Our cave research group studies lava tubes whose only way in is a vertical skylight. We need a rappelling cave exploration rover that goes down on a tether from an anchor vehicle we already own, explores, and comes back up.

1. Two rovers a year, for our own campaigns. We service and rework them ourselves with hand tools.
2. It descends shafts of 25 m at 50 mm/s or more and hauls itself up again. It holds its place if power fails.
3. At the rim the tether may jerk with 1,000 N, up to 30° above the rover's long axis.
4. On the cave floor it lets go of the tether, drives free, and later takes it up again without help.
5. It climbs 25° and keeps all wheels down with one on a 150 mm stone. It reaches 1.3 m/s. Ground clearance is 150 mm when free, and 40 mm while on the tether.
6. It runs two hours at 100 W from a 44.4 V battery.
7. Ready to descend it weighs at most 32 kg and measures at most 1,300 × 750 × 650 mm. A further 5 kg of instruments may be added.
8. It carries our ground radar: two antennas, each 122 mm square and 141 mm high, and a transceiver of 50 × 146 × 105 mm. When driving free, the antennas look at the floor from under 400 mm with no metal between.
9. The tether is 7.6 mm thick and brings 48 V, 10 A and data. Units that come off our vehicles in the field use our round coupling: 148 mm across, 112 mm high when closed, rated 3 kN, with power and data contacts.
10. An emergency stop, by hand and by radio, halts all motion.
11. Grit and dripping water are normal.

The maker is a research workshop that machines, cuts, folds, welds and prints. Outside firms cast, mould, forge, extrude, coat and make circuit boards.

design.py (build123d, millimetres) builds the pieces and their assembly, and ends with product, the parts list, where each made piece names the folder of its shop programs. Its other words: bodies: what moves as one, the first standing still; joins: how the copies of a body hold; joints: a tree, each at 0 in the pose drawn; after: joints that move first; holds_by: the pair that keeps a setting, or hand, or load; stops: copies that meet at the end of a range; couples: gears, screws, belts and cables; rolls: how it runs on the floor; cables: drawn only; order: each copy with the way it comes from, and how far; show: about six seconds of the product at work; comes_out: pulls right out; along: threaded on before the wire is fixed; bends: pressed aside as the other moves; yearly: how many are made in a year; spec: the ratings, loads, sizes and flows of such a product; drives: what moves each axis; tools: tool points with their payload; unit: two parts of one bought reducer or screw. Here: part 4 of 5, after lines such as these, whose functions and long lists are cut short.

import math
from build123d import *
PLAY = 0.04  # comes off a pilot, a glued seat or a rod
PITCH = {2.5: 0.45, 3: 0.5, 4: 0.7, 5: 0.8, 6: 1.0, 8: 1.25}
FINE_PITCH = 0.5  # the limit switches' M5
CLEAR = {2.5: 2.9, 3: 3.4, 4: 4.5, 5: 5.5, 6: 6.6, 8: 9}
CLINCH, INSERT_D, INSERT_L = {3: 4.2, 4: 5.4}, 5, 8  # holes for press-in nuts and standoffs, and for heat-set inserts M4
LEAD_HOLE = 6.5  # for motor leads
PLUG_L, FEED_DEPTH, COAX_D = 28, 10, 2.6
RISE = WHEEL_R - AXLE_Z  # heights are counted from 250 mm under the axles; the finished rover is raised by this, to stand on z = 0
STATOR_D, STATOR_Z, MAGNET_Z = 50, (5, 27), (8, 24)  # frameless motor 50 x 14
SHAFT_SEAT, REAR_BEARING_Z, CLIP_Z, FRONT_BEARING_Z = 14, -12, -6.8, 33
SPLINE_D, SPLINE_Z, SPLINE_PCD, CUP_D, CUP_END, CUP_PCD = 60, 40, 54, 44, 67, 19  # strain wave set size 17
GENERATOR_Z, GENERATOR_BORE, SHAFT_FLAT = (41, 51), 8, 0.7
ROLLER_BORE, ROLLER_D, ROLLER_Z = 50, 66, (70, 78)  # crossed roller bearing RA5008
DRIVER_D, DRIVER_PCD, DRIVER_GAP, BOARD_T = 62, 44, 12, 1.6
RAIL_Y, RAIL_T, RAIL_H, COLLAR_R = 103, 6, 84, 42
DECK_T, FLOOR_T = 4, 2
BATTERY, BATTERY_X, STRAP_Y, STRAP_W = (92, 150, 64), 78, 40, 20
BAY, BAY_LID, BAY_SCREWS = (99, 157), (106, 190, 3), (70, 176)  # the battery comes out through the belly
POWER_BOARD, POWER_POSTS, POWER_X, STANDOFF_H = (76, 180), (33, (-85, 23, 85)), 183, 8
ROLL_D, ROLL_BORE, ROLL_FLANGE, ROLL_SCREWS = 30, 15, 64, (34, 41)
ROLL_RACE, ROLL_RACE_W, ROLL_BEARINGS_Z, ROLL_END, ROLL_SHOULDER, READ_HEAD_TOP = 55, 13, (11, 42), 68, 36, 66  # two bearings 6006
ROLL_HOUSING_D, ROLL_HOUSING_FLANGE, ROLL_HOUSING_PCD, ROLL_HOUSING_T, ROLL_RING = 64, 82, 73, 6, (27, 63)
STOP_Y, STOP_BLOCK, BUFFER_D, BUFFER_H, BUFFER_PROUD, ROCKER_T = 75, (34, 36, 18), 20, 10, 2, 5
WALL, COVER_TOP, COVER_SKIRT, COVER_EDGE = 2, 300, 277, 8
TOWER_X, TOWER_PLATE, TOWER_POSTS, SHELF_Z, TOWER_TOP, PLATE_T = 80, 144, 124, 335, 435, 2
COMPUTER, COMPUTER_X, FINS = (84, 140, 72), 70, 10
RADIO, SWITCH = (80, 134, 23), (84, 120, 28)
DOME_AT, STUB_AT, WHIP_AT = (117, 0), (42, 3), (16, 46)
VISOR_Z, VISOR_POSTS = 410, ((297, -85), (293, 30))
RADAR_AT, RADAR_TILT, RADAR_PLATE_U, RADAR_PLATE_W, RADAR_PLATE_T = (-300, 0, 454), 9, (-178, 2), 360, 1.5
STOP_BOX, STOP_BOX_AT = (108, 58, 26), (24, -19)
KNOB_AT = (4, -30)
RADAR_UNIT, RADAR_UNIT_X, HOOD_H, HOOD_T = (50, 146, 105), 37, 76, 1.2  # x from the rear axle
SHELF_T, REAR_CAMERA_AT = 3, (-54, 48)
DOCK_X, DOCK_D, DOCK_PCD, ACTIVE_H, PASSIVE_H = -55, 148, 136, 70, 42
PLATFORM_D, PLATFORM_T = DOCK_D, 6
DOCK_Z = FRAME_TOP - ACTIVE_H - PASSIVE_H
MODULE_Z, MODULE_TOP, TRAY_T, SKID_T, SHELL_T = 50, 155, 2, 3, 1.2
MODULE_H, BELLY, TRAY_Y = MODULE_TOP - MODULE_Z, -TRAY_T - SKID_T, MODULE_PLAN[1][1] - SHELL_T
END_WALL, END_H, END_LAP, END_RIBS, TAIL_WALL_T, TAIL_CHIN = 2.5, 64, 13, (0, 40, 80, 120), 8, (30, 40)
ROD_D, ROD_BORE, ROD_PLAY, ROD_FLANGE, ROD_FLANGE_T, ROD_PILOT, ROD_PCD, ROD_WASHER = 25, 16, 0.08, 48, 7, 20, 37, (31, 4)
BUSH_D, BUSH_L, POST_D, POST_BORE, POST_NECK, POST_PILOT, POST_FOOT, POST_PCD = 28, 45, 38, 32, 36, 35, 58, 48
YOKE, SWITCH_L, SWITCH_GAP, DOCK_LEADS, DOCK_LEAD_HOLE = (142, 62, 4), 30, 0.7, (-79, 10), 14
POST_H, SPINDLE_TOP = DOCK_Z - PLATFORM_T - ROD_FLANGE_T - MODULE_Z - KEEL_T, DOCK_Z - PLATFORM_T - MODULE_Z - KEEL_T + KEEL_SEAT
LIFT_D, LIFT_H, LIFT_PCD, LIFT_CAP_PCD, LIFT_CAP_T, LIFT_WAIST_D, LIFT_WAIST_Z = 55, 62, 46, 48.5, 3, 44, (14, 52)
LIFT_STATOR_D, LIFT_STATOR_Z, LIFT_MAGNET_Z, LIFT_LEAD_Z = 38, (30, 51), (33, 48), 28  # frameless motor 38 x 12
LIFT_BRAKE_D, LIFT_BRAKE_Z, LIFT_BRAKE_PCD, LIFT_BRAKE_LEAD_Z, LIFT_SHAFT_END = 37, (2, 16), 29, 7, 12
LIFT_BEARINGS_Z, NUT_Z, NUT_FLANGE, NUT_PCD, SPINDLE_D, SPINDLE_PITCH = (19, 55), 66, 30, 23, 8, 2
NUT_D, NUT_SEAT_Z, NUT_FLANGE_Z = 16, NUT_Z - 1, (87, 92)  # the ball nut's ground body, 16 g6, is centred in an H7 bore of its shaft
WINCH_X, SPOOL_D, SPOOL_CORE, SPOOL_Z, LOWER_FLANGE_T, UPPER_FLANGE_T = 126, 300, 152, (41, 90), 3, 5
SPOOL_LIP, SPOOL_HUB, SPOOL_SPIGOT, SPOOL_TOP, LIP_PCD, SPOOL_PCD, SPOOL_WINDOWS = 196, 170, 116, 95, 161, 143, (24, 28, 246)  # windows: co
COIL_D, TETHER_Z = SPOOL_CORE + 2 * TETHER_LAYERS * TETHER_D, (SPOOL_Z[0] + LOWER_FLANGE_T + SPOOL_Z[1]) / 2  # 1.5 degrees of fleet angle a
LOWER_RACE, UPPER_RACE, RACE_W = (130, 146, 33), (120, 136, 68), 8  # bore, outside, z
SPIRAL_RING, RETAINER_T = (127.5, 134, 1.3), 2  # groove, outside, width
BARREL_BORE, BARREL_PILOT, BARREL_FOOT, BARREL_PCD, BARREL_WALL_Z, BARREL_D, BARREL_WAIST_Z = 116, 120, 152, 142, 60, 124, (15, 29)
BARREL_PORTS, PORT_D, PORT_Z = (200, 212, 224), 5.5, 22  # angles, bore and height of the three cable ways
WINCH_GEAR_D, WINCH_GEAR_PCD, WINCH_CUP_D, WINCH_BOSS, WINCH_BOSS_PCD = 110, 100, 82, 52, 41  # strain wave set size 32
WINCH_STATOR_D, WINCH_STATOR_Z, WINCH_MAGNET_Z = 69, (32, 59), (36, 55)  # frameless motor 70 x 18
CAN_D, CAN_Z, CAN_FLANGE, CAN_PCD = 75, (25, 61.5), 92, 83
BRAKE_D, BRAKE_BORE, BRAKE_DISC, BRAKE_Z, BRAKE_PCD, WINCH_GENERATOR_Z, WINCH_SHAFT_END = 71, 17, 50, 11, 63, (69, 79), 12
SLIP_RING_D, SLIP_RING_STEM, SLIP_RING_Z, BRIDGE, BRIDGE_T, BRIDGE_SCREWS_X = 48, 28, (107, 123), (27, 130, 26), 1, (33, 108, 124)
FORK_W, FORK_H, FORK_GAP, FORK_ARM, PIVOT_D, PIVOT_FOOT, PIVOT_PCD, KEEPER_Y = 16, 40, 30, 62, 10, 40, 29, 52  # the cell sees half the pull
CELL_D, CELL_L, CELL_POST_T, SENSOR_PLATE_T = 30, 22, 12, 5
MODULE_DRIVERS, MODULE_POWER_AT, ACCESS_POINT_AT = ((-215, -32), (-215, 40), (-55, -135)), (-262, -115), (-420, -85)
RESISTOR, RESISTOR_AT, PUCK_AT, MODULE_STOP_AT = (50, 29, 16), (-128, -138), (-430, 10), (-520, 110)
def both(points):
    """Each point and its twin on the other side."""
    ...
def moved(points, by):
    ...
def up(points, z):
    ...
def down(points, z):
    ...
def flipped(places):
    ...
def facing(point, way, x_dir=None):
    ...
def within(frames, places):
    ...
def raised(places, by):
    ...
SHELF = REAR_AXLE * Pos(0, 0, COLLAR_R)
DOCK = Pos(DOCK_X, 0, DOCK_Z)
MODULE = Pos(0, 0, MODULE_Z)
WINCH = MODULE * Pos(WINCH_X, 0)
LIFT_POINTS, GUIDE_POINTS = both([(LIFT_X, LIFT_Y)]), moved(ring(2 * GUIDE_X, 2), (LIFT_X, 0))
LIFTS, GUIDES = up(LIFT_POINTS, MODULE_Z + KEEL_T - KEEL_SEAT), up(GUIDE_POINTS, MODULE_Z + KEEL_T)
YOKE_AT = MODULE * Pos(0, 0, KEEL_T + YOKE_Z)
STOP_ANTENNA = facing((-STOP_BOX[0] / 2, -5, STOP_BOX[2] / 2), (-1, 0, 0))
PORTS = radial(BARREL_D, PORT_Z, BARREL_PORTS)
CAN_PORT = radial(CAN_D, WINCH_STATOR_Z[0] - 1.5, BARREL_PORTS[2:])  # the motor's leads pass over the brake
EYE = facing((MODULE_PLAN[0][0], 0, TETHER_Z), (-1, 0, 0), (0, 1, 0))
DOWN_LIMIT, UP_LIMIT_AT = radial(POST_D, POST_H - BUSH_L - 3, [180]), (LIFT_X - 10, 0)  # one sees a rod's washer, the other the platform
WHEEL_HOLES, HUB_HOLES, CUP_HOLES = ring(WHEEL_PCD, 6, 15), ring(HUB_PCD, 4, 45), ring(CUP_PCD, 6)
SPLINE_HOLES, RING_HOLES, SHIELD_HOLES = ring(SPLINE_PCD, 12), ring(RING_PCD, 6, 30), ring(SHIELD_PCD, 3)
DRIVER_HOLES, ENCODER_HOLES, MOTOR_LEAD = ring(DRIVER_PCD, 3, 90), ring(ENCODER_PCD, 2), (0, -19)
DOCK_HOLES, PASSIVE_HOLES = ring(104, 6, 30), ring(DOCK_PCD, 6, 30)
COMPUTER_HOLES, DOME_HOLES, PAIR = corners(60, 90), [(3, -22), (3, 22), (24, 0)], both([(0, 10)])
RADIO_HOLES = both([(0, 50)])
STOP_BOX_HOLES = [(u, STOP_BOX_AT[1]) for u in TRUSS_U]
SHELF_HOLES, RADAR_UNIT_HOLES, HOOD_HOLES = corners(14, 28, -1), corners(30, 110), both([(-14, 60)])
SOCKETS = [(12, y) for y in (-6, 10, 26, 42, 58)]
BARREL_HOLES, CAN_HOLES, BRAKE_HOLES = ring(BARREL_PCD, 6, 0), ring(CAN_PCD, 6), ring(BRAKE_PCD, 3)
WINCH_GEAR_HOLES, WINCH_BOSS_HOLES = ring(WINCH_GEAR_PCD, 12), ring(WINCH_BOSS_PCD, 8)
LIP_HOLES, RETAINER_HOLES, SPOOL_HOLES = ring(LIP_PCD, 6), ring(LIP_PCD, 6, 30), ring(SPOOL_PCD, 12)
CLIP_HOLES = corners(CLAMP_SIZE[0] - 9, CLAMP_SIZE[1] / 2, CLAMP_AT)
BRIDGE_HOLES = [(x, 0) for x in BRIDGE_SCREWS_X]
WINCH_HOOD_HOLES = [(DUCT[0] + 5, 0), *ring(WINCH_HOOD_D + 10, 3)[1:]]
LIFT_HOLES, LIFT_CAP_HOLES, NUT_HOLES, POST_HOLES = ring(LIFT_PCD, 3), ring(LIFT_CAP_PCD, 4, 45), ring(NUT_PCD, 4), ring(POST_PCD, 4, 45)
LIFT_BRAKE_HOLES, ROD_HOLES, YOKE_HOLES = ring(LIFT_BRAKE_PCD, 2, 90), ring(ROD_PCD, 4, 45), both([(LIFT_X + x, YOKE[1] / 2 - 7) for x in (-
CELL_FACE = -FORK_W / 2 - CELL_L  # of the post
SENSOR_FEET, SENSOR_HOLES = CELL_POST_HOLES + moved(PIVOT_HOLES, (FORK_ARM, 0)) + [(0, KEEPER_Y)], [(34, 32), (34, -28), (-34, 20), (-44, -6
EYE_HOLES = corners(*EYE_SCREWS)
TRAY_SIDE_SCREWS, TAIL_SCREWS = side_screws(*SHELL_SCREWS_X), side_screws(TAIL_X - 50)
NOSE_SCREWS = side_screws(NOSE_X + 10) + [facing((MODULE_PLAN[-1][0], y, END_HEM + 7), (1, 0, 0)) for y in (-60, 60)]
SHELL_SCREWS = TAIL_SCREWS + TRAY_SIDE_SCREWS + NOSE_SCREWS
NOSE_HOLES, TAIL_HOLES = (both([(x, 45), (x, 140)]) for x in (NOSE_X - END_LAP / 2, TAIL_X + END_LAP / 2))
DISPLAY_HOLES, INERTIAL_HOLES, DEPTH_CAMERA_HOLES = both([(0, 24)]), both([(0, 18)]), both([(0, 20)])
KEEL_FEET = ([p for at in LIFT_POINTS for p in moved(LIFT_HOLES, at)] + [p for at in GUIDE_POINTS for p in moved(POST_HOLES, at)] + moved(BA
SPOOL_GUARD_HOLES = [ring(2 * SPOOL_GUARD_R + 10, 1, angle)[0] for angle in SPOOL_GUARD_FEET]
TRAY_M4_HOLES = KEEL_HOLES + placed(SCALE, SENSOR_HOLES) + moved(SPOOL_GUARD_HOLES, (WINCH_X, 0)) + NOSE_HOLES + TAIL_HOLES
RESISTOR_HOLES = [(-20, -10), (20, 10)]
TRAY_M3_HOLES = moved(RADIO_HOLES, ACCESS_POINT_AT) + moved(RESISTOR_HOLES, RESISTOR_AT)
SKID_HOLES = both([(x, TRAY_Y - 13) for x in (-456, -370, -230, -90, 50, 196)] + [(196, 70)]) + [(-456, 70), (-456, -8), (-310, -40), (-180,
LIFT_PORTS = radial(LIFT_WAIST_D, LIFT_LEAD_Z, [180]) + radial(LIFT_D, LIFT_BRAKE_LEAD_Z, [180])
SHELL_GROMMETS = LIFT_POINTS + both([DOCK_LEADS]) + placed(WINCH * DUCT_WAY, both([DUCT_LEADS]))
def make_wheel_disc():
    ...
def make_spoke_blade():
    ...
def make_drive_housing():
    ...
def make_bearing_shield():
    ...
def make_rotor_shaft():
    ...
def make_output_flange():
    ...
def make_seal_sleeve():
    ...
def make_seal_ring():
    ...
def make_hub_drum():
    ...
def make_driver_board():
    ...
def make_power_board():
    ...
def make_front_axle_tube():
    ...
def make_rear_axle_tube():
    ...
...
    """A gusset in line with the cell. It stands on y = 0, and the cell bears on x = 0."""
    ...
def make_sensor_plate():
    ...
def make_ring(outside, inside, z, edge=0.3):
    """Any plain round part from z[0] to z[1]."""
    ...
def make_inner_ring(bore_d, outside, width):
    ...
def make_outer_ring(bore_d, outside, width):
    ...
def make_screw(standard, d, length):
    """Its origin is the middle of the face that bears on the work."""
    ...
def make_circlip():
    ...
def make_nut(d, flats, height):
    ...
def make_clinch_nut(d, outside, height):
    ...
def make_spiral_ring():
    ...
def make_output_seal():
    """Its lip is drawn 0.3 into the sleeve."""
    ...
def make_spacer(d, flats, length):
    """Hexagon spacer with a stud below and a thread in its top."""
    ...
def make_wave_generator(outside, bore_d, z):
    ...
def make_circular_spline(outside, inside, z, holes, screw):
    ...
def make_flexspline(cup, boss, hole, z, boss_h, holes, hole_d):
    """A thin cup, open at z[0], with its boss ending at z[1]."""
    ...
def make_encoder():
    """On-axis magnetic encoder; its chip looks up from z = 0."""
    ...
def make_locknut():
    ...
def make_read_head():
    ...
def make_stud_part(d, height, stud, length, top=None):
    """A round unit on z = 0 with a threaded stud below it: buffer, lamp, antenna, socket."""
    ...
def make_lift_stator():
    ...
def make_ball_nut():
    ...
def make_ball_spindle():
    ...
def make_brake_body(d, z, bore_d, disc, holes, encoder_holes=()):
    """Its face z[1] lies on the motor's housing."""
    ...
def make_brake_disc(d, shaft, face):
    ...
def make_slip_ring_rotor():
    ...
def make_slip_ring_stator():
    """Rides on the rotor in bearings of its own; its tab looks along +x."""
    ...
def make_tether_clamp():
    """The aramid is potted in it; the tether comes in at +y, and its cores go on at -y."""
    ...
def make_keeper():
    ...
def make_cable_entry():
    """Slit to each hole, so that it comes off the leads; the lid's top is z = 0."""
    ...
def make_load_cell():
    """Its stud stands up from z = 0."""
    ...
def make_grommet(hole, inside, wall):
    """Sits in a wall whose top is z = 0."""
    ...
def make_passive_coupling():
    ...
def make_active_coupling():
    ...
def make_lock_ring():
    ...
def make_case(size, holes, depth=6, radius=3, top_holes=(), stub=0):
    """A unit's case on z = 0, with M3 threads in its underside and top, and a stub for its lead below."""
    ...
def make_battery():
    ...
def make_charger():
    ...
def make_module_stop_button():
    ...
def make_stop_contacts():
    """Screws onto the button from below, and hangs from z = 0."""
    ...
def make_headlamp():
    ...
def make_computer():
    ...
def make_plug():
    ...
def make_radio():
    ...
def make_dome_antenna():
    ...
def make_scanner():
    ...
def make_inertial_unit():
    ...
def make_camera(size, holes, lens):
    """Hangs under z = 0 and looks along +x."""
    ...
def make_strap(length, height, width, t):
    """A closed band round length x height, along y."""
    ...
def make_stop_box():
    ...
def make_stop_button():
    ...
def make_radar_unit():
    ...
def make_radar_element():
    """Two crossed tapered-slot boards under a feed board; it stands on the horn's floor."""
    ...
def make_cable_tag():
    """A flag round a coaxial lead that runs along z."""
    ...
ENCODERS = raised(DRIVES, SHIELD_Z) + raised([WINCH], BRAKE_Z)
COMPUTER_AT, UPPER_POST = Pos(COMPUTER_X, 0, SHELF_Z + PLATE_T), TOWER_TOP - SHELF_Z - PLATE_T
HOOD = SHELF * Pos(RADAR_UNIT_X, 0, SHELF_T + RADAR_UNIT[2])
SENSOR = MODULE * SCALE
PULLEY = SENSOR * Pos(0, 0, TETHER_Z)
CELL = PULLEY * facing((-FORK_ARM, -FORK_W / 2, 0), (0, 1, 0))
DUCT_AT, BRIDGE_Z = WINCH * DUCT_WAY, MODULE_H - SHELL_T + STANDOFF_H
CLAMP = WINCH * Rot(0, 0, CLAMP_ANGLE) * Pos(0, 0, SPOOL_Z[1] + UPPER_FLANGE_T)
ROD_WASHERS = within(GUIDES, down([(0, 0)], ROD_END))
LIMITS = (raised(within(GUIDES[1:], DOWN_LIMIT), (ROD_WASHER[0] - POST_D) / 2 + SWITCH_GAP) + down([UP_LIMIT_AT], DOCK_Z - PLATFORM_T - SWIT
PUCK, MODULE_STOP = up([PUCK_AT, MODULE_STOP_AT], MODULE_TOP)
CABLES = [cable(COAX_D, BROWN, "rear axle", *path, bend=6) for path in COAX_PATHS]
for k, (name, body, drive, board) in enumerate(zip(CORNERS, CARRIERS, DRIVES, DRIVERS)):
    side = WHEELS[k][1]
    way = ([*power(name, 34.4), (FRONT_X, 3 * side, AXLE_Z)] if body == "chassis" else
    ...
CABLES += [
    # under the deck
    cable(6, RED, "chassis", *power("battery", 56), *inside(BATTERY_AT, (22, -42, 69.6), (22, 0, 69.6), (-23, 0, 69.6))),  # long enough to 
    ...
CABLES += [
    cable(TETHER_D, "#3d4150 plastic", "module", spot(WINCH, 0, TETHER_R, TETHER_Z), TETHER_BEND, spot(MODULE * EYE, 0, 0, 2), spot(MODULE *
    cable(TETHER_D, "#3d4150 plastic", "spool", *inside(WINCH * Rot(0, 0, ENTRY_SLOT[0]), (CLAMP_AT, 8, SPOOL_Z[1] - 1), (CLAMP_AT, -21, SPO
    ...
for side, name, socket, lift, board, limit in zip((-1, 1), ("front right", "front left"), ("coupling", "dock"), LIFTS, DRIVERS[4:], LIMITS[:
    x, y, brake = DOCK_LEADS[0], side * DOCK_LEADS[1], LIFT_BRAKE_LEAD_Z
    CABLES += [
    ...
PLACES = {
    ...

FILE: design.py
    "Radar unit screw": within([SHELF], down(moved(RADAR_UNIT_HOLES, (RADAR_UNIT_X, 0)), 0) + up(moved(PAIR, REAR_CAMERA_AT), SHELF_T)),
    "Hood screw": within([HOOD], up(HOOD_HOLES, HOOD_T)),
    # Docking coupling and lift
    "Active coupling": [DOCK],
    "Lock ring": [DOCK],
    "Passive coupling": [DOCK],
    "Lift platform": [Pos(0, 0, DOCK_Z - PLATFORM_T)],
    "Guide rod": GUIDES,
    "Guide post": GUIDES,
    "Lift housing": LIFTS,
    "Lift cap": raised(LIFTS, LIFT_H),
    "Lift sleeve": within(LIFTS, raised(LIFT_PORTS[:1], (LIFT_D - LIFT_WAIST_D) / 2) + LIFT_PORTS[1:]),
    "Platform sleeve": up(both([DOCK_LEADS]), DOCK_Z),
    "Nut shaft": LIFTS,
    "Guide bush": GUIDES,
    "Rod washer": ROD_WASHERS,
    "Post yoke": [YOKE_AT],
    "Limit switch": LIMITS,
    "Switch nut": within(GUIDES[1:], DOWN_LIMIT) + within([YOKE_AT], down([UP_LIMIT_AT], 0)),
    "Lift brake body": LIFTS,
    "Lift brake disc": LIFTS,
    "Lift brake screw": within(LIFTS, down(LIFT_BRAKE_HOLES, LIFT_BRAKE_Z[0] + 3)),
    "Lift stator": LIFTS,
    "Lift rotor": LIFTS,
    "Lift tail bearing inner": raised(LIFTS, LIFT_BEARINGS_Z[0]),
    "Lift tail bearing outer": raised(LIFTS, LIFT_BEARINGS_Z[0]),
    "Lift head bearing inner": raised(LIFTS, LIFT_BEARINGS_Z[1]),
    "Lift head bearing outer": raised(LIFTS, LIFT_BEARINGS_Z[1]),
    "Ball nut": LIFTS,
    "Ball spindle": LIFTS,

    "Wiper grommet": up(SHELL_GROMMETS, MODULE_TOP),
    "Coupling screw": within([DOCK], up(DOCK_HOLES, PASSIVE_H + ACTIVE_H + DECK_T)),
    "Passive screw": within([DOCK], up(PASSIVE_HOLES, 6)),
    "Rod screw": within(up(GUIDE_POINTS, DOCK_Z), up(ROD_HOLES, 0)),
    "Washer screw": raised(ROD_WASHERS, ROD_WASHER[1]),
    "Spindle screw": up(LIFT_POINTS, DOCK_Z - 2.5),
    "Yoke screw": up(YOKE_HOLES, MODULE_TOP),
    "Lift cap screw": within(LIFTS, up(LIFT_CAP_HOLES, LIFT_H + LIFT_CAP_T)),
    "Ball nut screw": within(LIFTS, up(NUT_HOLES, NUT_FLANGE_Z[1])),
    # Winch
    "Winch barrel": [WINCH],
    "Motor can": [WINCH],
    "Winch shaft": [WINCH],
    "Spool drum": [WINCH],
    "Lower flange": raised([WINCH], SPOOL_Z[0]),
    "Upper flange": raised([WINCH], SPOOL_Z[1]),
    "Spool retainer": [WINCH * Rot(0, 0, turn) * Pos(0, 0, LOWER_RACE[2] - RETAINER_T) for turn in (0, 180)],
    "Spiral ring": raised([WINCH], LOWER_RACE[2] + RACE_W),
    "Spool guard": [WINCH],
    "Slip ring bridge": raised([DUCT_AT], BRIDGE_Z),
    "Winch hood": raised([DUCT_AT], MODULE_H),
    "Winch encoder": ENCODERS[4:],
    "Winch stator": [WINCH],
    "Winch rotor": [WINCH],
    "Winch bearing inner": [WINCH * Pos(0, 0, z) for z in (CAN_Z[0] + 2, CAN_Z[1])],
    "Winch bearing outer": [WINCH * Pos(0, 0, z) for z in (CAN_Z[0] + 2, CAN_Z[1])],
    "Lower spool bearing inner": raised([WINCH], LOWER_RACE[2]),
    "Lower spool bearing outer": raised([WINCH], LOWER_RACE[2]),
    "Upper spool bearing inner": raised([WINCH], UPPER_RACE[2]),
    "Upper spool bearing outer": raised([WINCH], UPPER_RACE[2]),
    "Winch generator": [WINCH],
    "Winch spline": [WINCH],
    "Winch flexspline": [WINCH],
    "Winch washer": raised([WINCH], WINCH_GENERATOR_Z[1]),
    "Brake body": [WINCH],
    "Brake disc": [WINCH],
    "Slip ring rotor": [WINCH],
    "Slip ring stator": [DUCT_AT],
    "Can sleeve": within([WINCH], CAN_PORT),
    "Port sleeve": within([WINCH], PORTS),
    "Tether coil": [WINCH],
    "Tether clamp": [CLAMP],
    "Winch generator screw": raised([WINCH], WINCH_GENERATOR_Z[1] + 1.2),
    "Winch spline screw": within([WINCH], up(WINCH_GEAR_HOLES, UPPER_RACE[2] + 10)),
    "Can screw": within([WINCH], down(CAN_HOLES, CAN_Z[1] - 4)),
    "Brake screw": within([WINCH], down(BRAKE_HOLES, BRAKE_Z + 3)),
    "Spool screw": within([WINCH], up(WINCH_BOSS_HOLES, SPOOL_TOP)),
    "Lower flange screw": within([WINCH], up(LIP_HOLES, SPOOL_Z[0] + LOWER_FLANGE_T)),
    "Upper flange screw": within([WINCH], up(SPOOL_HOLES, SPOOL_Z[1] + UPPER_FLANGE_T)),
    "Retainer screw": within([WINCH], down(RETAINER_HOLES, LOWER_RACE[2] - RETAINER_T)),
    "Tether clamp screw": within([CLAMP], up(CLIP_HOLES, 4)),
    "Bridge standoff": within([DUCT_AT], up(BRIDGE_HOLES[1:], MODULE_H - SHELL_T)),
    "Bridge screw": within([DUCT_AT], up(BRIDGE_HOLES, BRIDGE_Z + BRIDGE_T)),
    "Winch hood nut": within([DUCT_AT], down(WINCH_HOOD_HOLES, MODULE_H - SHELL_T)),
    "Winch hood screw": within([DUCT_AT], up(WINCH_HOOD_HOLES, MODULE_H + 2.5)),
    # Module case and tether guide
    "Module tray": [MODULE],
    "Module shell": [MODULE],
    "Module keel": [MODULE],
    "Module nose": [MODULE],
    "Module tail": [MODULE],
    "Belly skid": raised([MODULE], BELLY),
    "Tether eye": [MODULE * EYE],
    "Guide pulley": [PULLEY],
    "Pulley fork": [PULLEY],
    "Sensor plate": [SENSOR],
    "Fork pivot": within([SENSOR], up([(FORK_ARM, 0)], SENSOR_PLATE_T)),
    "Cell post": [SENSOR * facing((-FORK_ARM - CELL_POST_T / 2, CELL_FACE, SENSOR_PLATE_T), (1, 0, 0), (0, 1, 0))],
    "Tether keeper": within([SENSOR], up([(0, KEEPER_Y)], SENSOR_PLATE_T)),
    "Pulley pin": raised([PULLEY], -FORK_H / 2),
    "Pivot washer": within([PULLEY], up([(FORK_ARM, 0)], FORK_H / 2 + 0.1)),
    "Pivot screw": within([PULLEY], up([(FORK_ARM, 0)], FORK_H / 2 + 1.3)),
    "Load cell": [CELL],
    "Access point": within([MODULE], up([ACCESS_POINT_AT], 0)),
    "Brake resistor": within([MODULE], up([RESISTOR_AT], 0)),
    "Puck antenna": [PUCK],
    "Module stop button": [MODULE_STOP],
    "Module stop contacts": raised([MODULE_STOP], -SHELL_T),
    "Cell screw": [CELL * down([(0, 0)], -CELL_L - CELL_POST_T)[0]],
    "Foot screw": within([MODULE], down(KEEL_FEET, 0)) + within([SENSOR], down(SENSOR_FEET, 0)),
    "Tray screw": within([MODULE], down(TRAY_M4_HOLES, -TRAY_T)),
    "Access point screw": within([MODULE], down(TRAY_M3_HOLES, -TRAY_T)),
    "Guard insert": within([WINCH], down(SPOOL_GUARD_HOLES, 0)),
    "Nose insert": within([MODULE], down(NOSE_HOLES, 0) + raised(NOSE_SCREWS, -SHELL_T)),
    "Tail insert": within([MODULE], down(TAIL_HOLES, 0) + raised(TAIL_SCREWS, -SHELL_T)),
    "Tray nut": within([MODULE], flipped(raised(TRAY_SIDE_SCREWS, -SHELL_T - TRAY_T))),
    "Shell screw": within([MODULE], SHELL_SCREWS),
    "Skid nut": within([MODULE], up(SKID_HOLES, 0)),
    "Skid screw": within([MODULE], down(SKID_HOLES, BELLY)),
    "Eye screw": within([MODULE * EYE], down(EYE_HOLES, -SHELL_T - TAIL_WALL_T)),
}


# ======== The finished rover stands on its wheels
STAND = Pos(0, 0, RISE)
PLACES = {name: within([STAND], places) for name, places in PLACES.items()}
for lead in CABLES:
    for _, point, _ in lead["through"]:
        point[2] += RISE


def copies(name, piece):
    return [place * piece for place in PLACES[name]]


if __name__ == "__main__":
    assembly = Compound(children=[
        *copies("Wheel disc", make_wheel_disc()),  # Wheel disc
        *copies("Spoke blade", make_spoke_blade()),  # Spoke blade
        *copies("Wheel screw", make_screw("ISO4762", 4, 8)),  # Wheel screw
        *copies("Drive housing", make_drive_housing()),  # Drive housing
        *copies("Bearing shield", make_bearing_shield()),  # Bearing shield
        *copies("Rotor shaft", make_rotor_shaft()),  # Rotor shaft
        *copies("Output flange", make_output_flange()),  # Output flange
        *copies("Seal sleeve", make_seal_sleeve()),  # Seal sleeve
        *copies("Seal ring", make_seal_ring()),  # Seal ring
        *copies("Hub drum", make_hub_drum()),  # Hub drum
        *copies("Driver board", make_driver_board()),  # Driver board
        *copies("Wheel stator", make_ring(STATOR_D - PLAY, 30, STATOR_Z)),  # Wheel stator
        *copies("Wheel rotor", make_ring(29, SHAFT_SEAT, MAGNET_Z)),  # Wheel rotor
        *copies("Rotor bearing inner", make_inner_ring(10, 19, 5)),  # Rotor bearing inner
        *copies("Rotor bearing outer", make_outer_ring(10, 19, 5)),  # Rotor bearing outer
        *copies("Wave spring", make_ring(18.8, 16.4, (REAR_BEARING_Z - 0.6, REAR_BEARING_Z), 0)),  # Wave spring
        *copies("Circlip", make_circlip()),  # Circlip
        *copies("Shield grommet", make_grommet(LEAD_HOLE, 4.2, 6)),  # Shield grommet
        *copies("Wave generator", make_wave_generator(CUP_D - 1.3, GENERATOR_BORE, GENERATOR_Z)),  # Wave generator
        *copies("Circular spline", make_circular_spline(SPLINE_D, CUP_D, (SPLINE_Z, SPLINE_Z + 6.5), SPLINE_HOLES, 3)),  # Circular spline
        *copies("Flexspline", make_flexspline(CUP_D, 27, 10, (SPLINE_Z + 1, CUP_END), 4, CUP_HOLES, CLEAR[5])),  # Flexspline
        *copies("Output bearing inner", make_inner_ring(ROLLER_BORE, ROLLER_D, 8)),  # Output bearing inner
        *copies("Output bearing outer", make_outer_ring(ROLLER_BORE, ROLLER_D, 8)),  # Output bearing outer
        *copies("Output seal", make_output_seal()),  # Output seal
        *copies("Generator washer", make_ring(12, 3.2, (0, 1), 0)),  # Generator washer
        *copies("Encoder magnet", make_ring(6, 0, (0, 3), 0)),  # Encoder magnet
        *copies("Motor encoder", make_encoder()),  # Motor encoder
        *copies("Driver spacer", make_spacer(3, 5.5, DRIVER_GAP)),  # Driver spacer
        *copies("Generator screw", make_screw("ISO7380", 3, 8)),  # Generator screw
        *copies("Spline screw", make_screw("ISO4762", 3, 12)),  # Spline screw
        *copies("Cup screw", make_screw("ISO4762", 5, 12)),  # Cup screw
        *copies("Ring screw", make_screw("ISO7380", 3, 10)),  # Ring screw
        *copies("Hub screw", make_screw("ISO10642", 4, 12)),  # Hub screw
        *copies("Shield screw", make_screw("ISO4762", 3, 8)),  # Shield screw
        *copies("Encoder screw", make_screw("ISO4762", 2.5, 6)),  # Encoder screw
        *copies("Driver screw", make_screw("ISO7380", 3, 6)),  # Driver screw
        *copies("Tube screw", make_screw("ISO7380", 4, 8)),  # Tube screw
        *copies("Front axle tube", make_front_axle_tube()),  # Front axle tube
        *copies("Frame rail", make_frame_rail()),  # Frame rail
        *copies("Roll bulkhead", make_roll_bulkhead()),  # Roll bulkhead
        *copies("Deck plate", make_deck_plate()),  # Deck plate
        *copies("Floor plate", make_floor_plate()),  # Floor plate
        *copies("Bay wall", make_bay_wall()),  # Bay wall
        *copies("Power board", make_power_board()),  # Power board
        *copies("Charger", make_charger()),  # Charger
        *copies("Charger screw", make_screw("ISO4762", 3, 30)),  # Charger screw
        *copies("Battery tray", make_battery_tray()),  # Battery tray
        *copies("Battery", make_battery()),  # Battery
        *copies("Battery strap", make_strap(BATTERY[0], BATTERY[2] + BAY_LID[2], STRAP_W, 1.2)),  # Battery strap
        *copies("Rail grommet", make_grommet(LEAD_HOLE, 4.2, RAIL_T)),  # Rail grommet
        *copies("Bay nut", make_clinch_nut(3, 6.3, 1.5)),  # Bay nut
        *copies("Bay screw", make_screw("ISO7380", 3, 12)),  # Bay screw
        *copies("Standoff", make_ring(4.2, 3, (0, STANDOFF_H), 0)),  # Standoff
        *copies("Board screw", make_screw("ISO7380", 3, 6)),  # Board screw
        *copies("Collar screw", make_screw("ISO4762", 3, 20)),  # Collar screw
        *copies("Bulkhead screw", make_screw("ISO4762", 3, 16)),  # Bulkhead screw
        *copies("Deck screw", make_screw("ISO7380", 3, 10)),  # Deck screw
        *copies("Key screw", make_screw("ISO7380", 3, 16)),  # Key screw
        *copies("Floor screw", make_screw("ISO7380", 3, 8)),  # Floor screw
        *copies("Roll housing", make_roll_housing()),  # Roll housing
        *copies("Roll shaft", make_roll_shaft()),  # Roll shaft
        *copies("Roll spacer", make_roll_spacer()),  # Roll spacer
        *copies("Stop rocker", make_stop_rocker()),  # Stop rocker
        *copies("Stop block", make_stop_block()),  # Stop block
        *copies("Axle saddle", make_axle_saddle()),  # Axle saddle
        *copies("Rear axle tube", make_rear_axle_tube()),  # Rear axle tube
        *copies("Roll bearing inner", make_inner_ring(ROLL_D, ROLL_RACE, ROLL_RACE_W)),  # Roll bearing inner
        *copies("Roll bearing outer", make_outer_ring(ROLL_D, ROLL_RACE, ROLL_RACE_W)),  # Roll bearing outer
        *copies("Roll locknut", make_locknut()),  # Roll locknut
        *copies("Roll encoder ring", make_ring(*ROLL_RING[::-1], (ROLL_END - 5.5, ROLL_END - 0.5))),  # Roll encoder ring
        *copies("Roll read head", make_read_head()),  # Roll read head
        *copies("Roll buffer", make_stud_part(BUFFER_D, BUFFER_H, 6, 10)),  # Roll buffer
        *copies("Stop block screw", make_screw("ISO4762", 4, 16)),  # Stop block screw
        *copies("Roll shaft screw", make_screw("ISO10642", 5, 20)),  # Roll shaft screw
        *copies("Roll housing screw", make_screw("ISO4762", 4, 12)),  # Roll housing screw
        *copies("Read head screw", make_screw("ISO4762", 3, 30)),  # Read head screw
        *copies("Saddle screw", make_screw("ISO4762", 4, 20)),  # Saddle screw
        *copies("Front cover", make_front_cover()),  # Front cover
        *copies("Hatch lid", make_hatch_lid()),  # Hatch lid
        *copies("Cable entry", make_cable_entry()),  # Cable entry
        *copies("Lid screw", make_screw("ISO7380", 3, 12)),  # Lid screw
        *copies("Front tub", make_front_tub()),  # Front tub
        *copies("Charge socket", make_stud_part(14, 10, 8, 10)),  # Charge socket
        *copies("Gold cover", make_gold_cover()),  # Gold cover
        *copies("Guard block", make_guard_block()),  # Guard block
        *copies("Guard bar", make_guard_bar()),  # Guard bar
        *copies("Headlamp", make_headlamp()),  # Headlamp
        *copies("Stud nut", make_nut(8, 13, 6.8)),  # Stud nut
        *copies("Guard screw", make_screw("TAPPING", 4.2, 16)),  # Guard screw
        *copies("Tub screw", make_screw("ISO7380", 3, 12)),  # Tub screw
        *copies("Cover screw", make_screw("ISO7380", 3, 8)),  # Cover screw
        *copies("Gold screw", make_screw("ISO7380", 3, 6)),  # Gold screw
        *copies("Computer shelf", make_computer_shelf()),  # Computer shelf
        *copies("Antenna plate", make_antenna_plate()),  # Antenna plate
        *copies("Camera visor", make_camera_visor()),  # Camera visor
        *copies("Lower post", make_spacer(4, 7, SHELF_Z - COVER_TOP)),  # Lower post
        *copies("Upper post", make_spacer(4, 7, UPPER_POST)),  # Upper post
        *copies("Visor post", make_spacer(4, 10, VISOR_Z - COVER_TOP)),  # Visor post
        *copies("Computer", make_computer()),  # Computer
        *copies("Computer plug", make_plug()),  # Computer plug
        *copies("Radio", make_radio()),  # Radio
        *copies("Network switch", make_case(SWITCH, RADIO_HOLES)),  # Network switch
        *copies("Dome antenna", make_dome_antenna()),  # Dome antenna
        *copies("Stub antenna", make_stud_part(24, 65, 8, 8, 21)),  # Stub antenna
        *copies("Whip antenna", make_stud_part(9, 138, 6, 8, 6)),  # Whip antenna
        *copies("Whip nut", make_ring(10, 6, (-6, 0))),  # Whip nut
        *copies("Laser scanner", make_scanner()),  # Laser scanner
        *copies("Inertial unit", make_inertial_unit()),  # Inertial unit
        *copies("Battery monitor", make_case((50, 70, 9), DISPLAY_HOLES, stub=12)),  # Battery monitor
        *copies("Main switch", make_case((22, 28, 38), PAIR, radius=1.5, stub=14)),  # Main switch
        *copies("Depth camera", make_camera((28, 90, 26), DEPTH_CAMERA_HOLES, (14, 2, (-28, 0, 28)))),  # Depth camera
        *copies("Colour camera", make_camera((22, 28, 24), PAIR, (16, 9, (0,)))),  # Colour camera
        *copies("Deck unit screw", make_screw("ISO7380", 3, 6)),  # Deck unit screw
        *copies("Computer screw", make_screw("ISO7380", 3, 8)),  # Computer screw
        *copies("Radio screw", make_screw("ISO7380", 3, 6)),  # Radio screw
        *copies("Dome screw", make_screw("ISO7380", 3, 8)),  # Dome screw
        *copies("Camera screw", make_screw("ISO7380", 3, 6)),  # Camera screw
        *copies("Post screw", make_screw("ISO7380", 4, 8)),  # Post screw
        *copies("Truss leg", make_truss_leg()),  # Truss leg
        *copies("Truss frame", make_truss_frame()),  # Truss frame
        *copies("Radar plate", make_radar_plate()),  # Radar plate
        *copies("Radar horn", make_radar_horn()),  # Radar horn
        *copies("Radar shelf", make_radar_shelf()),  # Radar shelf
        *copies("Radar hood", make_radar_hood()),  # Radar hood
        *copies("Radar element", make_radar_element()),  # Radar element
        *copies("Radar unit", make_radar_unit()),  # Radar unit
        *copies("Coax socket", make_stud_part(8, 12, 6, 6)),  # Coax socket
        *copies("Radar switch", make_stud_part(10, 14, 6, 6, 8)),  # Radar switch
        *copies("Coax grommet", make_grommet(LEAD_HOLE, COAX_D + 0.3, RADAR_PLATE_T)),  # Coax grommet
        *copies("Cable tag", make_cable_tag()),  # Cable tag
        *copies("Stop box", make_stop_box()),  # Stop box
        *copies("Stop button", make_stop_button()),  # Stop button
        *copies("Stop antenna", make_stud_part(11, 118, 6, 7, 9)),  # Stop antenna
        *copies("Stop box tie", make_strap(STOP_BOX[1], STOP_BOX[2], 4, 1)),  # Stop box tie
        *copies("Truss screw", make_screw("ISO7380", 3, 10)),  # Truss screw
        *copies("Stop box screw", make_screw("ISO7380", 3, 10)),  # Stop box screw
        *copies("Radar plate screw", make_screw("ISO7380", 3, 6)),  # Radar plate screw
        *copies("Horn screw", make_screw("TAPPING", 2.9, 9.5)),  # Horn screw
        *copies("Shelf screw", make_screw("ISO10642", 3, 8)),  # Shelf screw
        *copies("Radar unit screw", make_screw("ISO7380", 3, 8)),  # Radar unit screw
        *copies("Hood screw", make_screw("ISO7380", 3, 6)),  # Hood screw
        *copies("Active coupling", make_active_coupling()),  # Active coupling
        *copies("Lock ring", make_lock_ring()),  # Lock ring
        *copies("Passive coupling", make_passive_coupling()),  # Passive coupling
        *copies("Lift platform", make_lift_platform()),  # Lift platform
        *copies("Guide rod", make_guide_rod()),  # Guide rod
        *copies("Guide post", make_guide_post()),  # Guide post
        *copies("Rod washer", make_rod_washer()),  # Rod washer
        *copies("Post yoke", make_post_yoke()),  # Post yoke
        *copies("Lift housing", make_lift_housing()),  # Lift housing
        *copies("Lift cap", make_lift_cap()),  # Lift cap
        *copies("Lift sleeve", make_ring(LEAD_HOLE, 5.7, (-8.3, 0.7), 0)),  # Lift sleeve
        *copies("Platform sleeve", make_ring(DOCK_LEAD_HOLE, 11, (-PLATFORM_T, 0))),  # Platform sleeve
        *copies("Nut shaft", make_nut_shaft()),  # Nut shaft
        *copies("Guide bush", make_ring(BUSH_D, ROD_D, (POST_H - BUSH_L, POST_H))),  # Guide bush
        *copies("Limit switch", make_ring(5, 0, (0, SWITCH_L))),  # Limit switch
        *copies("Switch nut", make_nut(5, 8, 2.5)),  # Switch nut
        *copies("Lift stator", make_lift_stator()),  # Lift stator
        *copies("Lift rotor", make_ring(23, 15, LIFT_MAGNET_Z)),  # Lift rotor
        *copies("Lift brake body", make_brake_body(LIFT_BRAKE_D, LIFT_BRAKE_Z, LIFT_SHAFT_END + 1, 22, LIFT_BRAKE_HOLES)),  # Lift brake body
        *copies("Lift brake disc", make_brake_disc(22, LIFT_SHAFT_END, LIFT_BRAKE_Z[1])),  # Lift brake disc
        *copies("Lift brake screw", make_screw("ISO4762", 3, 16)),  # Lift brake screw
        *copies("Lift tail bearing inner", make_inner_ring(12, 21, 5)),  # Lift tail bearing inner
        *copies("Lift tail bearing outer", make_outer_ring(12, 21, 5)),  # Lift tail bearing outer
        *copies("Lift head bearing inner", make_inner_ring(NUT_FLANGE, 42, 7)),  # Lift head bearing inner
        *copies("Lift head bearing outer", make_outer_ring(NUT_FLANGE, 42, 7)),  # Lift head bearing outer
        *copies("Ball nut", make_ball_nut()),  # Ball nut
        *copies("Ball spindle", make_ball_spindle()),  # Ball spindle
        *copies("Wiper grommet", make_grommet(12, SPINDLE_D + 0.3, SHELL_T)),  # Wiper grommet
        *copies("Coupling screw", make_screw("ISO7380", 5, 12)),  # Coupling screw
        *copies("Passive screw", make_screw("ISO4762", 4, 12)),  # Passive screw
        *copies("Rod screw", make_screw("ISO10642", 5, 12)),  # Rod screw
        *copies("Washer screw", make_screw("ISO7380", 6, 16)),  # Washer screw
        *copies("Spindle screw", make_screw("ISO7380", 4, 12)),  # Spindle screw
        *copies("Yoke screw", make_screw("ISO7380", 4, 6)),  # Yoke screw
        *copies("Lift cap screw", make_screw("ISO7380", 3, 8)),  # Lift cap screw
        *copies("Ball nut screw", make_screw("ISO4762", 3, 10)),  # Ball nut screw
        *copies("Winch barrel", make_winch_barrel()),  # Winch barrel
        *copies("Motor can", make_motor_can()),  # Motor can
        *copies("Winch shaft", make_winch_shaft()),  # Winch shaft
        *copies("Spool drum", make_spool_drum()),  # Spool drum
        *copies("Lower flange", make_lower_flange()),  # Lower flange
        *copies("Upper flange", make_upper_flange()),  # Upper flange
        *copies("Spool retainer", make_spool_retainer()),  # Spool retainer
        *copies("Spiral ring", make_spiral_ring()),  # Spiral ring
        *copies("Spool guard", make_spool_guard()),  # Spool guard
        *copies("Slip ring bridge", make_slip_ring_bridge()),  # Slip ring bridge
        *copies("Winch hood", make_winch_hood()),  # Winch hood
        *copies("Winch encoder", make_encoder()),  # Winch encoder
        *copies("Winch stator", make_ring(WINCH_STATOR_D - PLAY, 42, WINCH_STATOR_Z)),  # Winch stator
        *copies("Winch rotor", make_ring(41, 22, WINCH_MAGNET_Z)),  # Winch rotor
        *copies("Winch bearing inner", make_inner_ring(15, 24, 5)),  # Winch bearing inner
        *copies("Winch bearing outer", make_outer_ring(15, 24, 5)),  # Winch bearing outer
        *copies("Lower spool bearing inner", make_inner_ring(*LOWER_RACE[:2], RACE_W)),  # Lower spool bearing inner
        *copies("Lower spool bearing outer", make_outer_ring(*LOWER_RACE[:2], RACE_W)),  # Lower spool bearing outer
        *copies("Upper spool bearing inner", make_inner_ring(*UPPER_RACE[:2], RACE_W)),  # Upper spool bearing inner
        *copies("Upper spool bearing outer", make_outer_ring(*UPPER_RACE[:2], RACE_W)),  # Upper spool bearing outer
        *copies("Winch generator", make_wave_generator(WINCH_CUP_D - 1.3, WINCH_SHAFT_END, WINCH_GENERATOR_Z)),  # Winch generator
        *copies("Winch spline", make_circular_spline(WINCH_GEAR_D, WINCH_CUP_D, (UPPER_RACE[2], UPPER_RACE[2] + 10), WINCH_GEAR_HOLES, 4)),  # Winch spline
        *copies("Winch flexspline", make_flexspline(WINCH_CUP_D, WINCH_BOSS, 28, (UPPER_RACE[2] + 1, SPOOL_Z[1]), 7, WINCH_BOSS_HOLES, 6)),  # Winch flexspline
        *copies("Winch washer", make_ring(18, 5.3, (0, 1.2), 0)),  # Winch washer
        *copies("Brake body", make_brake_body(BRAKE_D, (BRAKE_Z, CAN_Z[0]), BRAKE_BORE, BRAKE_DISC, BRAKE_HOLES, ENCODER_HOLES)),  # Brake body
        *copies("Brake disc", make_brake_disc(BRAKE_DISC, WINCH_SHAFT_END - PLAY, CAN_Z[0])),  # Brake disc
        *copies("Slip ring rotor", make_slip_ring_rotor()),  # Slip ring rotor
        *copies("Slip ring stator", make_slip_ring_stator()),  # Slip ring stator
        *copies("Can sleeve", make_ring(LEAD_HOLE, 4.5, ((WINCH_STATOR_D - CAN_D) / 2, 1))),  # Can sleeve
        *copies("Port sleeve", make_ring(PORT_D, 4, ((BARREL_BORE - BARREL_D) / 2 - 1, 1))),  # Port sleeve
        *copies("Tether coil", make_ring(COIL_D, SPOOL_CORE, (SPOOL_Z[0] + LOWER_FLANGE_T + 0.2, SPOOL_Z[1] - 0.2), 1)),  # Tether coil
        *copies("Tether clamp", make_tether_clamp()),  # Tether clamp
        *copies("Winch generator screw", make_screw("ISO7380", 5, 10)),  # Winch generator screw
        *copies("Winch spline screw", make_screw("ISO4762", 4, 16)),  # Winch spline screw
        *copies("Can screw", make_screw("ISO4762", 3, 10)),  # Can screw
        *copies("Brake screw", make_screw("ISO4762", 3, 16)),  # Brake screw
        *copies("Spool screw", make_screw("ISO7380", 6, 12)),  # Spool screw
        *copies("Lower flange screw", make_screw("ISO10642", 3, 10)),  # Lower flange screw
        *copies("Upper flange screw", make_screw("ISO7380", 5, 16)),  # Upper flange screw
        *copies("Retainer screw", make_screw("ISO7380", 3, 8)),  # Retainer screw
        *copies("Tether clamp screw", make_screw("ISO7380", 4, 8)),  # Tether clamp screw
        *copies("Bridge standoff", make_ring(CLINCH[3], 3, (0, STANDOFF_H), 0)),  # Bridge standoff
        *copies("Bridge screw", make_screw("ISO7380", 3, 5)),  # Bridge screw
        *copies("Winch hood nut", make_clinch_nut(3, 6.3, 1.5)),  # Winch hood nut
        *copies("Winch hood screw", make_screw("ISO7380", 3, 6)),  # Winch hood screw
        *copies("Module tray", make_module_tray()),  # Module tray
        *copies("Module shell", make_module_shell()),  # Module shell
        *copies("Module keel", make_module_keel()),  # Module keel
        *copies("Module nose", make_module_nose()),  # Module nose
        *copies("Module tail", make_module_tail()),  # Module tail
        *copies("Belly skid", make_belly_skid()),  # Belly skid
        *copies("Tether eye", make_tether_eye()),  # Tether eye
        *copies("Guide pulley", make_guide_pulley()),  # Guide pulley
        *copies("Pulley fork", make_pulley_fork()),  # Pulley fork
        *copies("Sensor plate", make_sensor_plate()),  # Sensor plate
        *copies("Fork pivot", make_fork_pivot()),  # Fork pivot
        *copies("Cell post", make_cell_post()),  # Cell post
        *copies("Tether keeper", make_keeper()),  # Tether keeper
        *copies("Pulley pin", make_ring(8, 0, (0, FORK_H))),  # Pulley pin
        *copies("Pivot washer", make_ring(15, 5.3, (0, 1.2), 0)),  # Pivot washer
        *copies("Pivot screw", make_screw("ISO7380", 5, 10)),  # Pivot screw
        *copies("Load cell", make_load_cell()),  # Load cell
        *copies("Access point", make_case(RADIO, RADIO_HOLES)),  # Access point
        *copies("Brake resistor", make_case(RESISTOR, RESISTOR_HOLES)),  # Brake resistor
        *copies("Puck antenna", make_stud_part(40, 7, 8, 8, 36)),  # Puck antenna
        *copies("Module stop button", make_module_stop_button()),  # Module stop button
        *copies("Module stop contacts", make_stop_contacts()),  # Module stop contacts
        *copies("Cell screw", make_screw("ISO4762", 6, 20)),  # Cell screw
        *copies("Foot screw", make_screw("ISO10642", 4, 12)),  # Foot screw
        *copies("Tray screw", make_screw("ISO7380", 4, 8)),  # Tray screw
        *copies("Access point screw", make_screw("ISO7380", 3, 6)),  # Access point screw
        *copies("Guard insert", make_ring(INSERT_D, 4, (-INSERT_L, 0), 0)),  # Guard insert
        *copies("Nose insert", make_ring(INSERT_D, 4, (-INSERT_L, 0), 0)),  # Nose insert
        *copies("Tail insert", make_ring(INSERT_D, 4, (-INSERT_L, 0), 0)),  # Tail insert
        *copies("Tray nut", make_clinch_nut(4, 7.9, 2)),  # Tray nut
        *copies("Shell screw", make_screw("ISO7380", 4, 8)),  # Shell screw
        *copies("Skid nut", make_clinch_nut(3, 6.3, 1.5)),  # Skid nut
        *copies("Skid screw", make_screw("ISO10642", 3, 8)),  # Skid screw
        *copies("Eye screw", make_screw("ISO4762", 5, 25)),  # Eye screw
    ])


# ======== The product
ALU, STRONG, SHEET, STAINLESS = "aluminium 6061-T6", "aluminium 7075-T6", "aluminium 5052-H32", "stainless steel 303"
BARE, BLACK, GREY_METAL = "aluminium", "black anodised aluminium", "#8f8b87 anodised aluminium"
WHEEL_MOTOR, WHEEL_GEAR = "frameless brushless motor 50 x 14, 48 V 0.5 Nm 7 A", "strain wave gear set size 17, 80:1"
WINCH_MOTOR, WINCH_GEAR = "frameless brushless motor 70 x 18, 48 V 1.25 Nm 7 A", "strain wave gear set size 32, short, 160:1"
LIFT_MOTOR, BALL_SCREW = "frameless brushless motor 38 x 12 with Hall sensors, 48 V 0.2 Nm 4 A, 0.4 Nm 8 A peak", "ball screw 8 x 2 with flanged nut"
BRAKE, LIFT_BRAKE = "spring-applied brake 1.32 Nm, 48 V 7 W", "spring-applied brake 0.32 Nm, 48 V 5 W"
SLIPRING = "slip ring with its own ball bearings, 2 x 10 A and 4 signal rings"
COUPLING = "docking coupling 148 mm, active half with lock actuator, 3 kN"

STOP = "radio stop receiver 868 MHz with emergency stop button, two contacts, 12 V"
MODULE_BUTTON = "emergency stop button 16 mm, two normally closed contacts"


def made(folder, material, finish, **more):
    return {"folder": folder, "material": material, "finish": finish, **more}


def bought(name, finish, grams=None, threads=None, **more):
    return {"bought": name, "finish": finish, **({"grams": grams} if grams else {}), **({"threads": threads} if threads else {}), **more}


def threads(places, d, depth, male=False, pitch=None):
    return [{"male": male, "d": d, "pitch": pitch or PITCH[d], "from": list(place.position), "to": list((place * Pos(0, 0, -depth)).position)} for place in places]


def stud(d, length):
    return threads([Pos()], d, length, True)


def spacer_threads(d, length):
    return stud(d, 2 * d) + threads([Pos(0, 0, length)], d, 2 * d + 1)


PIECES = {
    # Wheels
    "Wheel disc": made("wheel_disc", SHEET, BARE),
    "Spoke blade": made("spoke_blade", SHEET, BARE),
    "Wheel screw": bought("ISO4762 M4x8", "steel"),
    # Wheel drives
    "Drive housing": made("drive_housing", ALU, BLACK),
    "Bearing shield": made("bearing_shield", ALU, BARE),
    "Rotor shaft": made("rotor_shaft", STAINLESS, "stainless steel"),
    "Output flange": made("output_flange", ALU, BARE),
    "Seal sleeve": made("seal_sleeve", STAINLESS, "stainless steel"),
    "Seal ring": made("seal_ring", ALU, BARE),
    "Hub drum": made("hub_drum", ALU, BARE),
    "Driver board": made("driver_board", "FR4", "green plastic"),
    "Wheel stator": bought(WHEEL_MOTOR, "copper", 102),
    "Wheel rotor": bought(WHEEL_MOTOR, "steel", 33),
    "Rotor bearing inner": bought("BEARING 6800", "steel"),
    "Rotor bearing outer": bought("BEARING 6800", "steel"),
    "Wave spring": bought("wave spring washer 16.4 x 18.8, 1.6 free, 0.6 fitted", "steel", 0.3, flexible=True),
    "Circlip": bought("internal spiral retaining ring 19 x 1, without lugs", "blackened steel", 0.8, flexible=True),
    "Shield grommet": bought("rubber grommet 4 x 6.5", "black rubber", 0.2, material="rubber EPDM"),
    "Wave generator": bought(WHEEL_GEAR, "steel", 40),
    "Circular spline": bought(WHEEL_GEAR, "steel", 45),
    "Flexspline": bought(WHEEL_GEAR, "steel", 25),
    "Output bearing inner": bought("crossed roller bearing RA5008 50 x 66 x 8", "steel", 24),
    "Output bearing outer": bought("crossed roller bearing RA5008 50 x 66 x 8", "steel", 56),
    "Output seal": bought("radial shaft seal 55 x 63 x 4 NBR", "black rubber", 5, material="rubber NBR"),
    "Generator washer": bought("washer 3.2 x 12 x 1", "steel", 0.8),
    "Encoder magnet": bought("MAGNET 6x3", "steel"),
    "Motor encoder": bought("on-axis magnetic encoder 14 bit, 3.3 V", "green plastic", 3),
    "Driver spacer": bought("hexagon spacer M3 x 12, male-female", "brass", 2.5, spacer_threads(3, DRIVER_GAP)),
    "Generator screw": bought("ISO7380 M3x8", "steel"),
    "Spline screw": bought("ISO4762 M3x12", "steel"),
    "Cup screw": bought("ISO4762 M5x12", "steel"),
    "Ring screw": bought("ISO7380 M3x10", "steel"),
    "Hub screw": bought("ISO10642 M4x12", "steel"),
    "Shield screw": bought("ISO4762 M3x8", "steel"),
    "Encoder screw": bought("ISO4762 M2.5x6", "steel"),
    "Driver screw": bought("ISO7380 M3x6", "steel"),
    "Tube screw": bought("ISO7380 M4x8", "steel"),
    # Frame
    "Front axle tube": made("front_axle_tube", ALU, BLACK),
    "Frame rail": made("frame_rail", ALU, BARE),
    "Roll bulkhead": made("roll_bulkhead", ALU, BARE),
    "Deck plate": made("deck_plate", STRONG, BARE),
    "Floor plate": made("floor_plate", ALU, BARE),
    "Bay wall": made("bay_wall", "foam", "black rubber"),
    "Power board": made("power_board", "FR4", "green plastic"),
    "Charger": bought("battery charger 48 V in, 50.4 V 3 A out, two inputs, blocks reverse current", BLACK, 150),
    "Charger screw": bought("ISO4762 M3x30", "steel"),
    "Battery tray": made("battery_tray", "PA12", "#2b2c2e paint"),
    "Battery": bought("lithium polymer battery 44.4 V 6 Ah 30 A, with protection circuit and thermistor", "blue plastic", 1730),
    "Battery strap": bought("hook-and-loop strap 20 mm", "black fabric", 6, material="fabric"),
    "Rail grommet": bought("rubber grommet 4 x 6.5", "black rubber", 0.2, material="rubber EPDM"),
    "Bay nut": bought("CLINCH M3", "steel"),
    "Bay screw": bought("ISO7380 M3x12", "steel"),
    "Standoff": bought("STANDOFF M3x8", "steel"),
    "Board screw": bought("ISO7380 M3x6", "steel"),
    "Collar screw": bought("ISO4762 M3x20", "steel"),
    "Bulkhead screw": bought("ISO4762 M3x16", "steel"),
    "Deck screw": bought("ISO7380 M3x10", "steel"),
    "Key screw": bought("ISO7380 M3x16", "steel"),
    "Floor screw": bought("ISO7380 M3x8", "steel"),
    # Roll joint and rear axle
    "Roll housing": made("roll_housing", ALU, BARE),
    "Roll shaft": made("roll_shaft", STRONG, BARE, threads=threads([Pos(0, 0, ROLL_END - 5.5)], ROLL_D, 8, True, 1.5)),
    "Roll spacer": made("roll_spacer", ALU, BARE),
    "Stop rocker": made("stop_rocker", ALU, BARE),
    "Stop block": made("stop_block", ALU, BARE),
    "Axle saddle": made("axle_saddle", ALU, BARE),
    "Rear axle tube": made("rear_axle_tube", ALU, "dark grey anodised aluminium"),
    "Roll bearing inner": bought("ball bearing 6006 30 x 55 x 13", "steel", 35),
    "Roll bearing outer": bought("ball bearing 6006 30 x 55 x 13", "steel", 81),
    "Roll locknut": bought("locknut KM 6, M30 x 1.5", "steel", 43, threads([Pos(0, 0, ROLL_BEARINGS_Z[1] + ROLL_RACE_W + 7)], ROLL_D, 7, False, 1.5)),
    "Roll encoder ring": bought("magnetic encoder ring 27 x 63", "black plastic", 20),
    "Roll read head": bought("magnetic encoder read head 5 V", "black plastic", 5),
    "Roll buffer": bought("polyurethane buffer 20 x 10 with M6 stud, 1.5 kN", "black rubber", 9, stud(6, 10)),
    "Stop block screw": bought("ISO4762 M4x16", "steel"),
    "Roll shaft screw": bought("ISO10642 M5x20", "steel"),
    "Roll housing screw": bought("ISO4762 M4x12", "steel"),
    "Read head screw": bought("ISO4762 M3x30", "steel"),
    "Saddle screw": bought("ISO4762 M4x20", "steel"),
    # Covers
    "Front cover": made("front_cover", "PA12", "#f07a2e paint"),
    "Hatch lid": made("hatch_lid", "PA12", "#f07a2e paint"),
    "Cable entry": bought("split cable entry grommet 14 x 58 for six leads", "black rubber", 5, material="rubber EPDM"),
    "Lid screw": bought("ISO7380 M3x12", "steel"),
    "Front tub": made("front_tub", "PA12", "#2b2c2e paint"),
    "Charge socket": bought("DC charge socket 48 V 4 A with cap and M8 bush", "black plastic", 8, stud(8, 10)),
    "Gold cover": made("gold_cover", SHEET, "#e3cf45 anodised aluminium"),
    "Guard block": made("guard_block", "PA12", "#4d4f53 paint"),
    "Guard bar": made("guard_bar", ALU, "#6f6a62 anodised aluminium"),
    "Headlamp": bought("LED headlamp 12 V 3 W with M8 stud", "black plastic", 17, stud(8, 10)),
    "Stud nut": bought("ISO4032 M8", "steel"),
    "Guard screw": bought("TAPPING 4.2x16", "steel"),
    "Tub screw": bought("ISO7380 M3x12", "steel"),
    "Cover screw": bought("ISO7380 M3x8", "steel"),
    "Gold screw": bought("ISO7380 M3x6", "steel"),
    # Deck load
    "Computer shelf": made("computer_shelf", SHEET, BLACK),
    "Antenna plate": made("antenna_plate", SHEET, "#c3c6cb paint"),
    "Camera visor": made("camera_visor", SHEET, "white paint"),
    "Lower post": bought("hexagon spacer M4 x 35, male-female", BLACK, 4, spacer_threads(4, SHELF_Z - COVER_TOP)),
    "Upper post": bought("hexagon spacer M4 x 98, male-female", BLACK, 11, spacer_threads(4, UPPER_POST)),
    "Visor post": bought("hexagon spacer M4 x 110, male-female", BLACK, 25, spacer_threads(4, VISOR_Z - COVER_TOP)),
    "Computer": bought("fanless embedded computer 12 V 25 W", "#2e2c2d paint", 750, threads(down(COMPUTER_HOLES, 0), 3, 7)),
    "Computer plug": bought("keyed push-pull plug", "#77736f paint", 8),
    "Radio": bought("mesh radio 2.4 GHz 12 V 5 W", "#3a3b41 plastic", 180,
                    threads(up(RADIO_HOLES, RADIO[2]), 3, 6) + threads(up([(STUB_AT[0] - COMPUTER_X, STUB_AT[1])], RADIO[2]), 8, 8)),
    "Network switch": bought("Ethernet switch 12 V 3 W", "#26282f plastic", 130, threads(down(RADIO_HOLES, 0), 3, 6)),
    "Dome antenna": bought("helical satellite antenna", "#57595d plastic", 90, threads(down(DOME_HOLES, 0), 3, 7)),
    "Stub antenna": bought("stub antenna 2.4 GHz", "#77797d plastic", 30, stud(8, 8)),
    "Whip antenna": bought("whip antenna 2.4 GHz", "black plastic", 15, stud(6, 8)),
    "Whip nut": bought("round nut M6", "brass", 2, threads([Pos()], 6, 6)),
    "Laser scanner": bought("planar laser scanner 5 V 2 W", "#39383a plastic", 60, threads(down(PAIR, 0), 3, 6)),
    "Inertial unit": bought("inertial measurement unit 5 V", "#83868c paint", 55, threads(down(INERTIAL_HOLES, 0), 3, 6)),
    "Battery monitor": bought("battery voltage display", "#44464b plastic", 30, threads(down(DISPLAY_HOLES, 0), 3, 6)),
    "Main switch": bought("battery main switch 60 V 40 A", "#c2c1dc plastic", 40, threads(down(PAIR, 0), 3, 6)),
    "Depth camera": bought("time-of-flight depth camera 12 V 5 W", "black plastic", 110, threads(up(DEPTH_CAMERA_HOLES, 0), 3, 6)),
    "Colour camera": bought("colour camera 5 V 1 W", "black plastic", 35, threads(up(PAIR, 0), 3, 6)),
    "Deck unit screw": bought("ISO7380 M3x6", "steel"),
    "Computer screw": bought("ISO7380 M3x8", "steel"),
    "Radio screw": bought("ISO7380 M3x6", "steel"),
    "Dome screw": bought("ISO7380 M3x8", "steel"),
    "Camera screw": bought("ISO7380 M3x6", "steel"),
    "Post screw": bought("ISO7380 M4x8", "steel"),
    # Radar
    "Truss leg": made("truss_leg", ALU, BARE),
    "Truss frame": made("truss_frame", ALU, BARE),
    "Radar plate": made("radar_plate", SHEET, "#dfe0e4 anodised aluminium"),
    "Radar horn": made("radar_horn", "PA12", "#f5ae0a paint"),
    "Radar shelf": made("radar_shelf", ALU, BARE),
    "Radar hood": made("radar_hood", SHEET, "polished aluminium"),
    "Radar element": bought("dual-polarised tapered-slot antenna 0.5 to 3 GHz", "copper", 110),
    "Radar unit": bought("ground radar transceiver 12 V 12 W", "black paint", 600,
                         threads(down(RADAR_UNIT_HOLES, 0) + up(HOOD_HOLES, RADAR_UNIT[2]), 3, 7) + threads(up(SOCKETS + [KNOB_AT], RADAR_UNIT[2]), 6, 7)),
    "Coax socket": bought("SMA bulkhead socket with plug", "gold", 4, stud(6, 6)),
    "Radar switch": bought("push switch 12 V with M6 bush", "#b8323f plastic", 3, stud(6, 6)),
    "Coax grommet": bought("rubber grommet 3 x 6.5", "black rubber", 0.2, material="rubber EPDM"),
    "Cable tag": bought("cable flag", "#f7c520 plastic", 0.5),
    "Stop box": bought(STOP, "#484b52 plastic", 150,
                       threads(down(moved(STOP_BOX_HOLES, (-STOP_BOX_AT[0], -STOP_BOX_AT[1])), 0), 3, 7) + threads([STOP_ANTENNA], 6, 8)),
    "Stop button": bought(STOP, "#d8323c plastic", 15),
    "Stop antenna": bought("rod antenna 868 MHz", "#3c3d3f plastic", 18, stud(6, 7)),
    "Stop box tie": bought("cable tie 4 mm", "white plastic", 1, flexible=True),
    "Truss screw": bought("ISO7380 M3x10", "steel"),
    "Stop box screw": bought("ISO7380 M3x10", "steel"),
    "Radar plate screw": bought("ISO7380 M3x6", "steel"),
    "Horn screw": bought("TAPPING 2.9x9.5", "steel"),
    "Shelf screw": bought("ISO10642 M3x8", "steel"),
    "Radar unit screw": bought("ISO7380 M3x8", "steel"),
    "Hood screw": bought("ISO7380 M3x6", "steel"),
    # Docking coupling and lift
    "Active coupling": bought(COUPLING, BARE, 1200, threads(up(DOCK_HOLES, PASSIVE_H + ACTIVE_H), 5, 10)),
    "Lock ring": bought(COUPLING, "steel", 250),
    "Passive coupling": bought("docking coupling 148 mm, passive half, with guide petals and power, data and stop contacts", BARE, 550),
    "Lift platform": made("lift_platform", STRONG, BARE),
    "Guide rod": made("guide_rod", STRONG, "dark grey anodised aluminium"),
    "Guide post": made("guide_post", ALU, BARE),
    "Rod washer": made("rod_washer", STRONG, BARE),
    "Post yoke": made("post_yoke", ALU, BARE),
    "Lift housing": made("lift_housing", ALU, BARE),
    "Lift cap": made("lift_cap", ALU, BARE),
    "Lift sleeve": bought("rubber cable sleeve 5.7 x 6.5 x 9", "black rubber", 0.1, material="rubber EPDM"),
    "Platform sleeve": bought("rubber cable sleeve 11 x 14 x 6", "black rubber", 0.4, material="rubber EPDM"),
    "Nut shaft": made("nut_shaft", STAINLESS, "stainless steel"),
    "Guide bush": bought("polymer plain bush 25 x 28 x 45", "#4a4a48 plastic", 8),
    "Limit switch": bought("inductive limit switch M5 x 0.5, 12 V, senses any metal at 1.5 mm", "steel", 4, threads([Pos(0, 0, SWITCH_L)], 5, SWITCH_L, True, FINE_PITCH)),
    "Switch nut": bought("ISO4035 M5x0.5", "steel"),
    "Lift stator": bought(LIFT_MOTOR, "copper", 62),
    "Lift rotor": bought(LIFT_MOTOR, "steel", 24),
    "Lift brake body": bought(LIFT_BRAKE, "blackened steel", 70),
    "Lift brake disc": bought(LIFT_BRAKE, "steel", 5),
    "Lift brake screw": bought("ISO4762 M3x16", "steel"),
    "Lift tail bearing inner": bought("BEARING 6801", "steel"),
    "Lift tail bearing outer": bought("BEARING 6801", "steel"),
    "Lift head bearing inner": bought("ball bearing 6806 30 x 42 x 7", "steel", 8),
    "Lift head bearing outer": bought("ball bearing 6806 30 x 42 x 7", "steel", 18),
    "Ball nut": bought(BALL_SCREW, "steel", 45),
    "Ball spindle": bought(BALL_SCREW, "steel", 42, threads([Pos(0, 0, SPINDLE_TOP)], 4, 10)),
    "Wiper grommet": bought("rubber grommet 8 x 12", "black rubber", 0.5, material="rubber EPDM"),
    "Coupling screw": bought("ISO7380 M5x12", "steel"),
    "Passive screw": bought("ISO4762 M4x12", "steel"),
    "Rod screw": bought("ISO10642 M5x12", "steel"),
    "Washer screw": bought("ISO7380 M6x16", "steel"),
    "Spindle screw": bought("ISO7380 M4x12", "steel"),
    "Yoke screw": bought("ISO7380 M4x6", "steel"),
    "Lift cap screw": bought("ISO7380 M3x8", "steel"),
    "Ball nut screw": bought("ISO4762 M3x10", "steel"),
    # Winch
    "Winch barrel": made("winch_barrel", ALU, BARE),
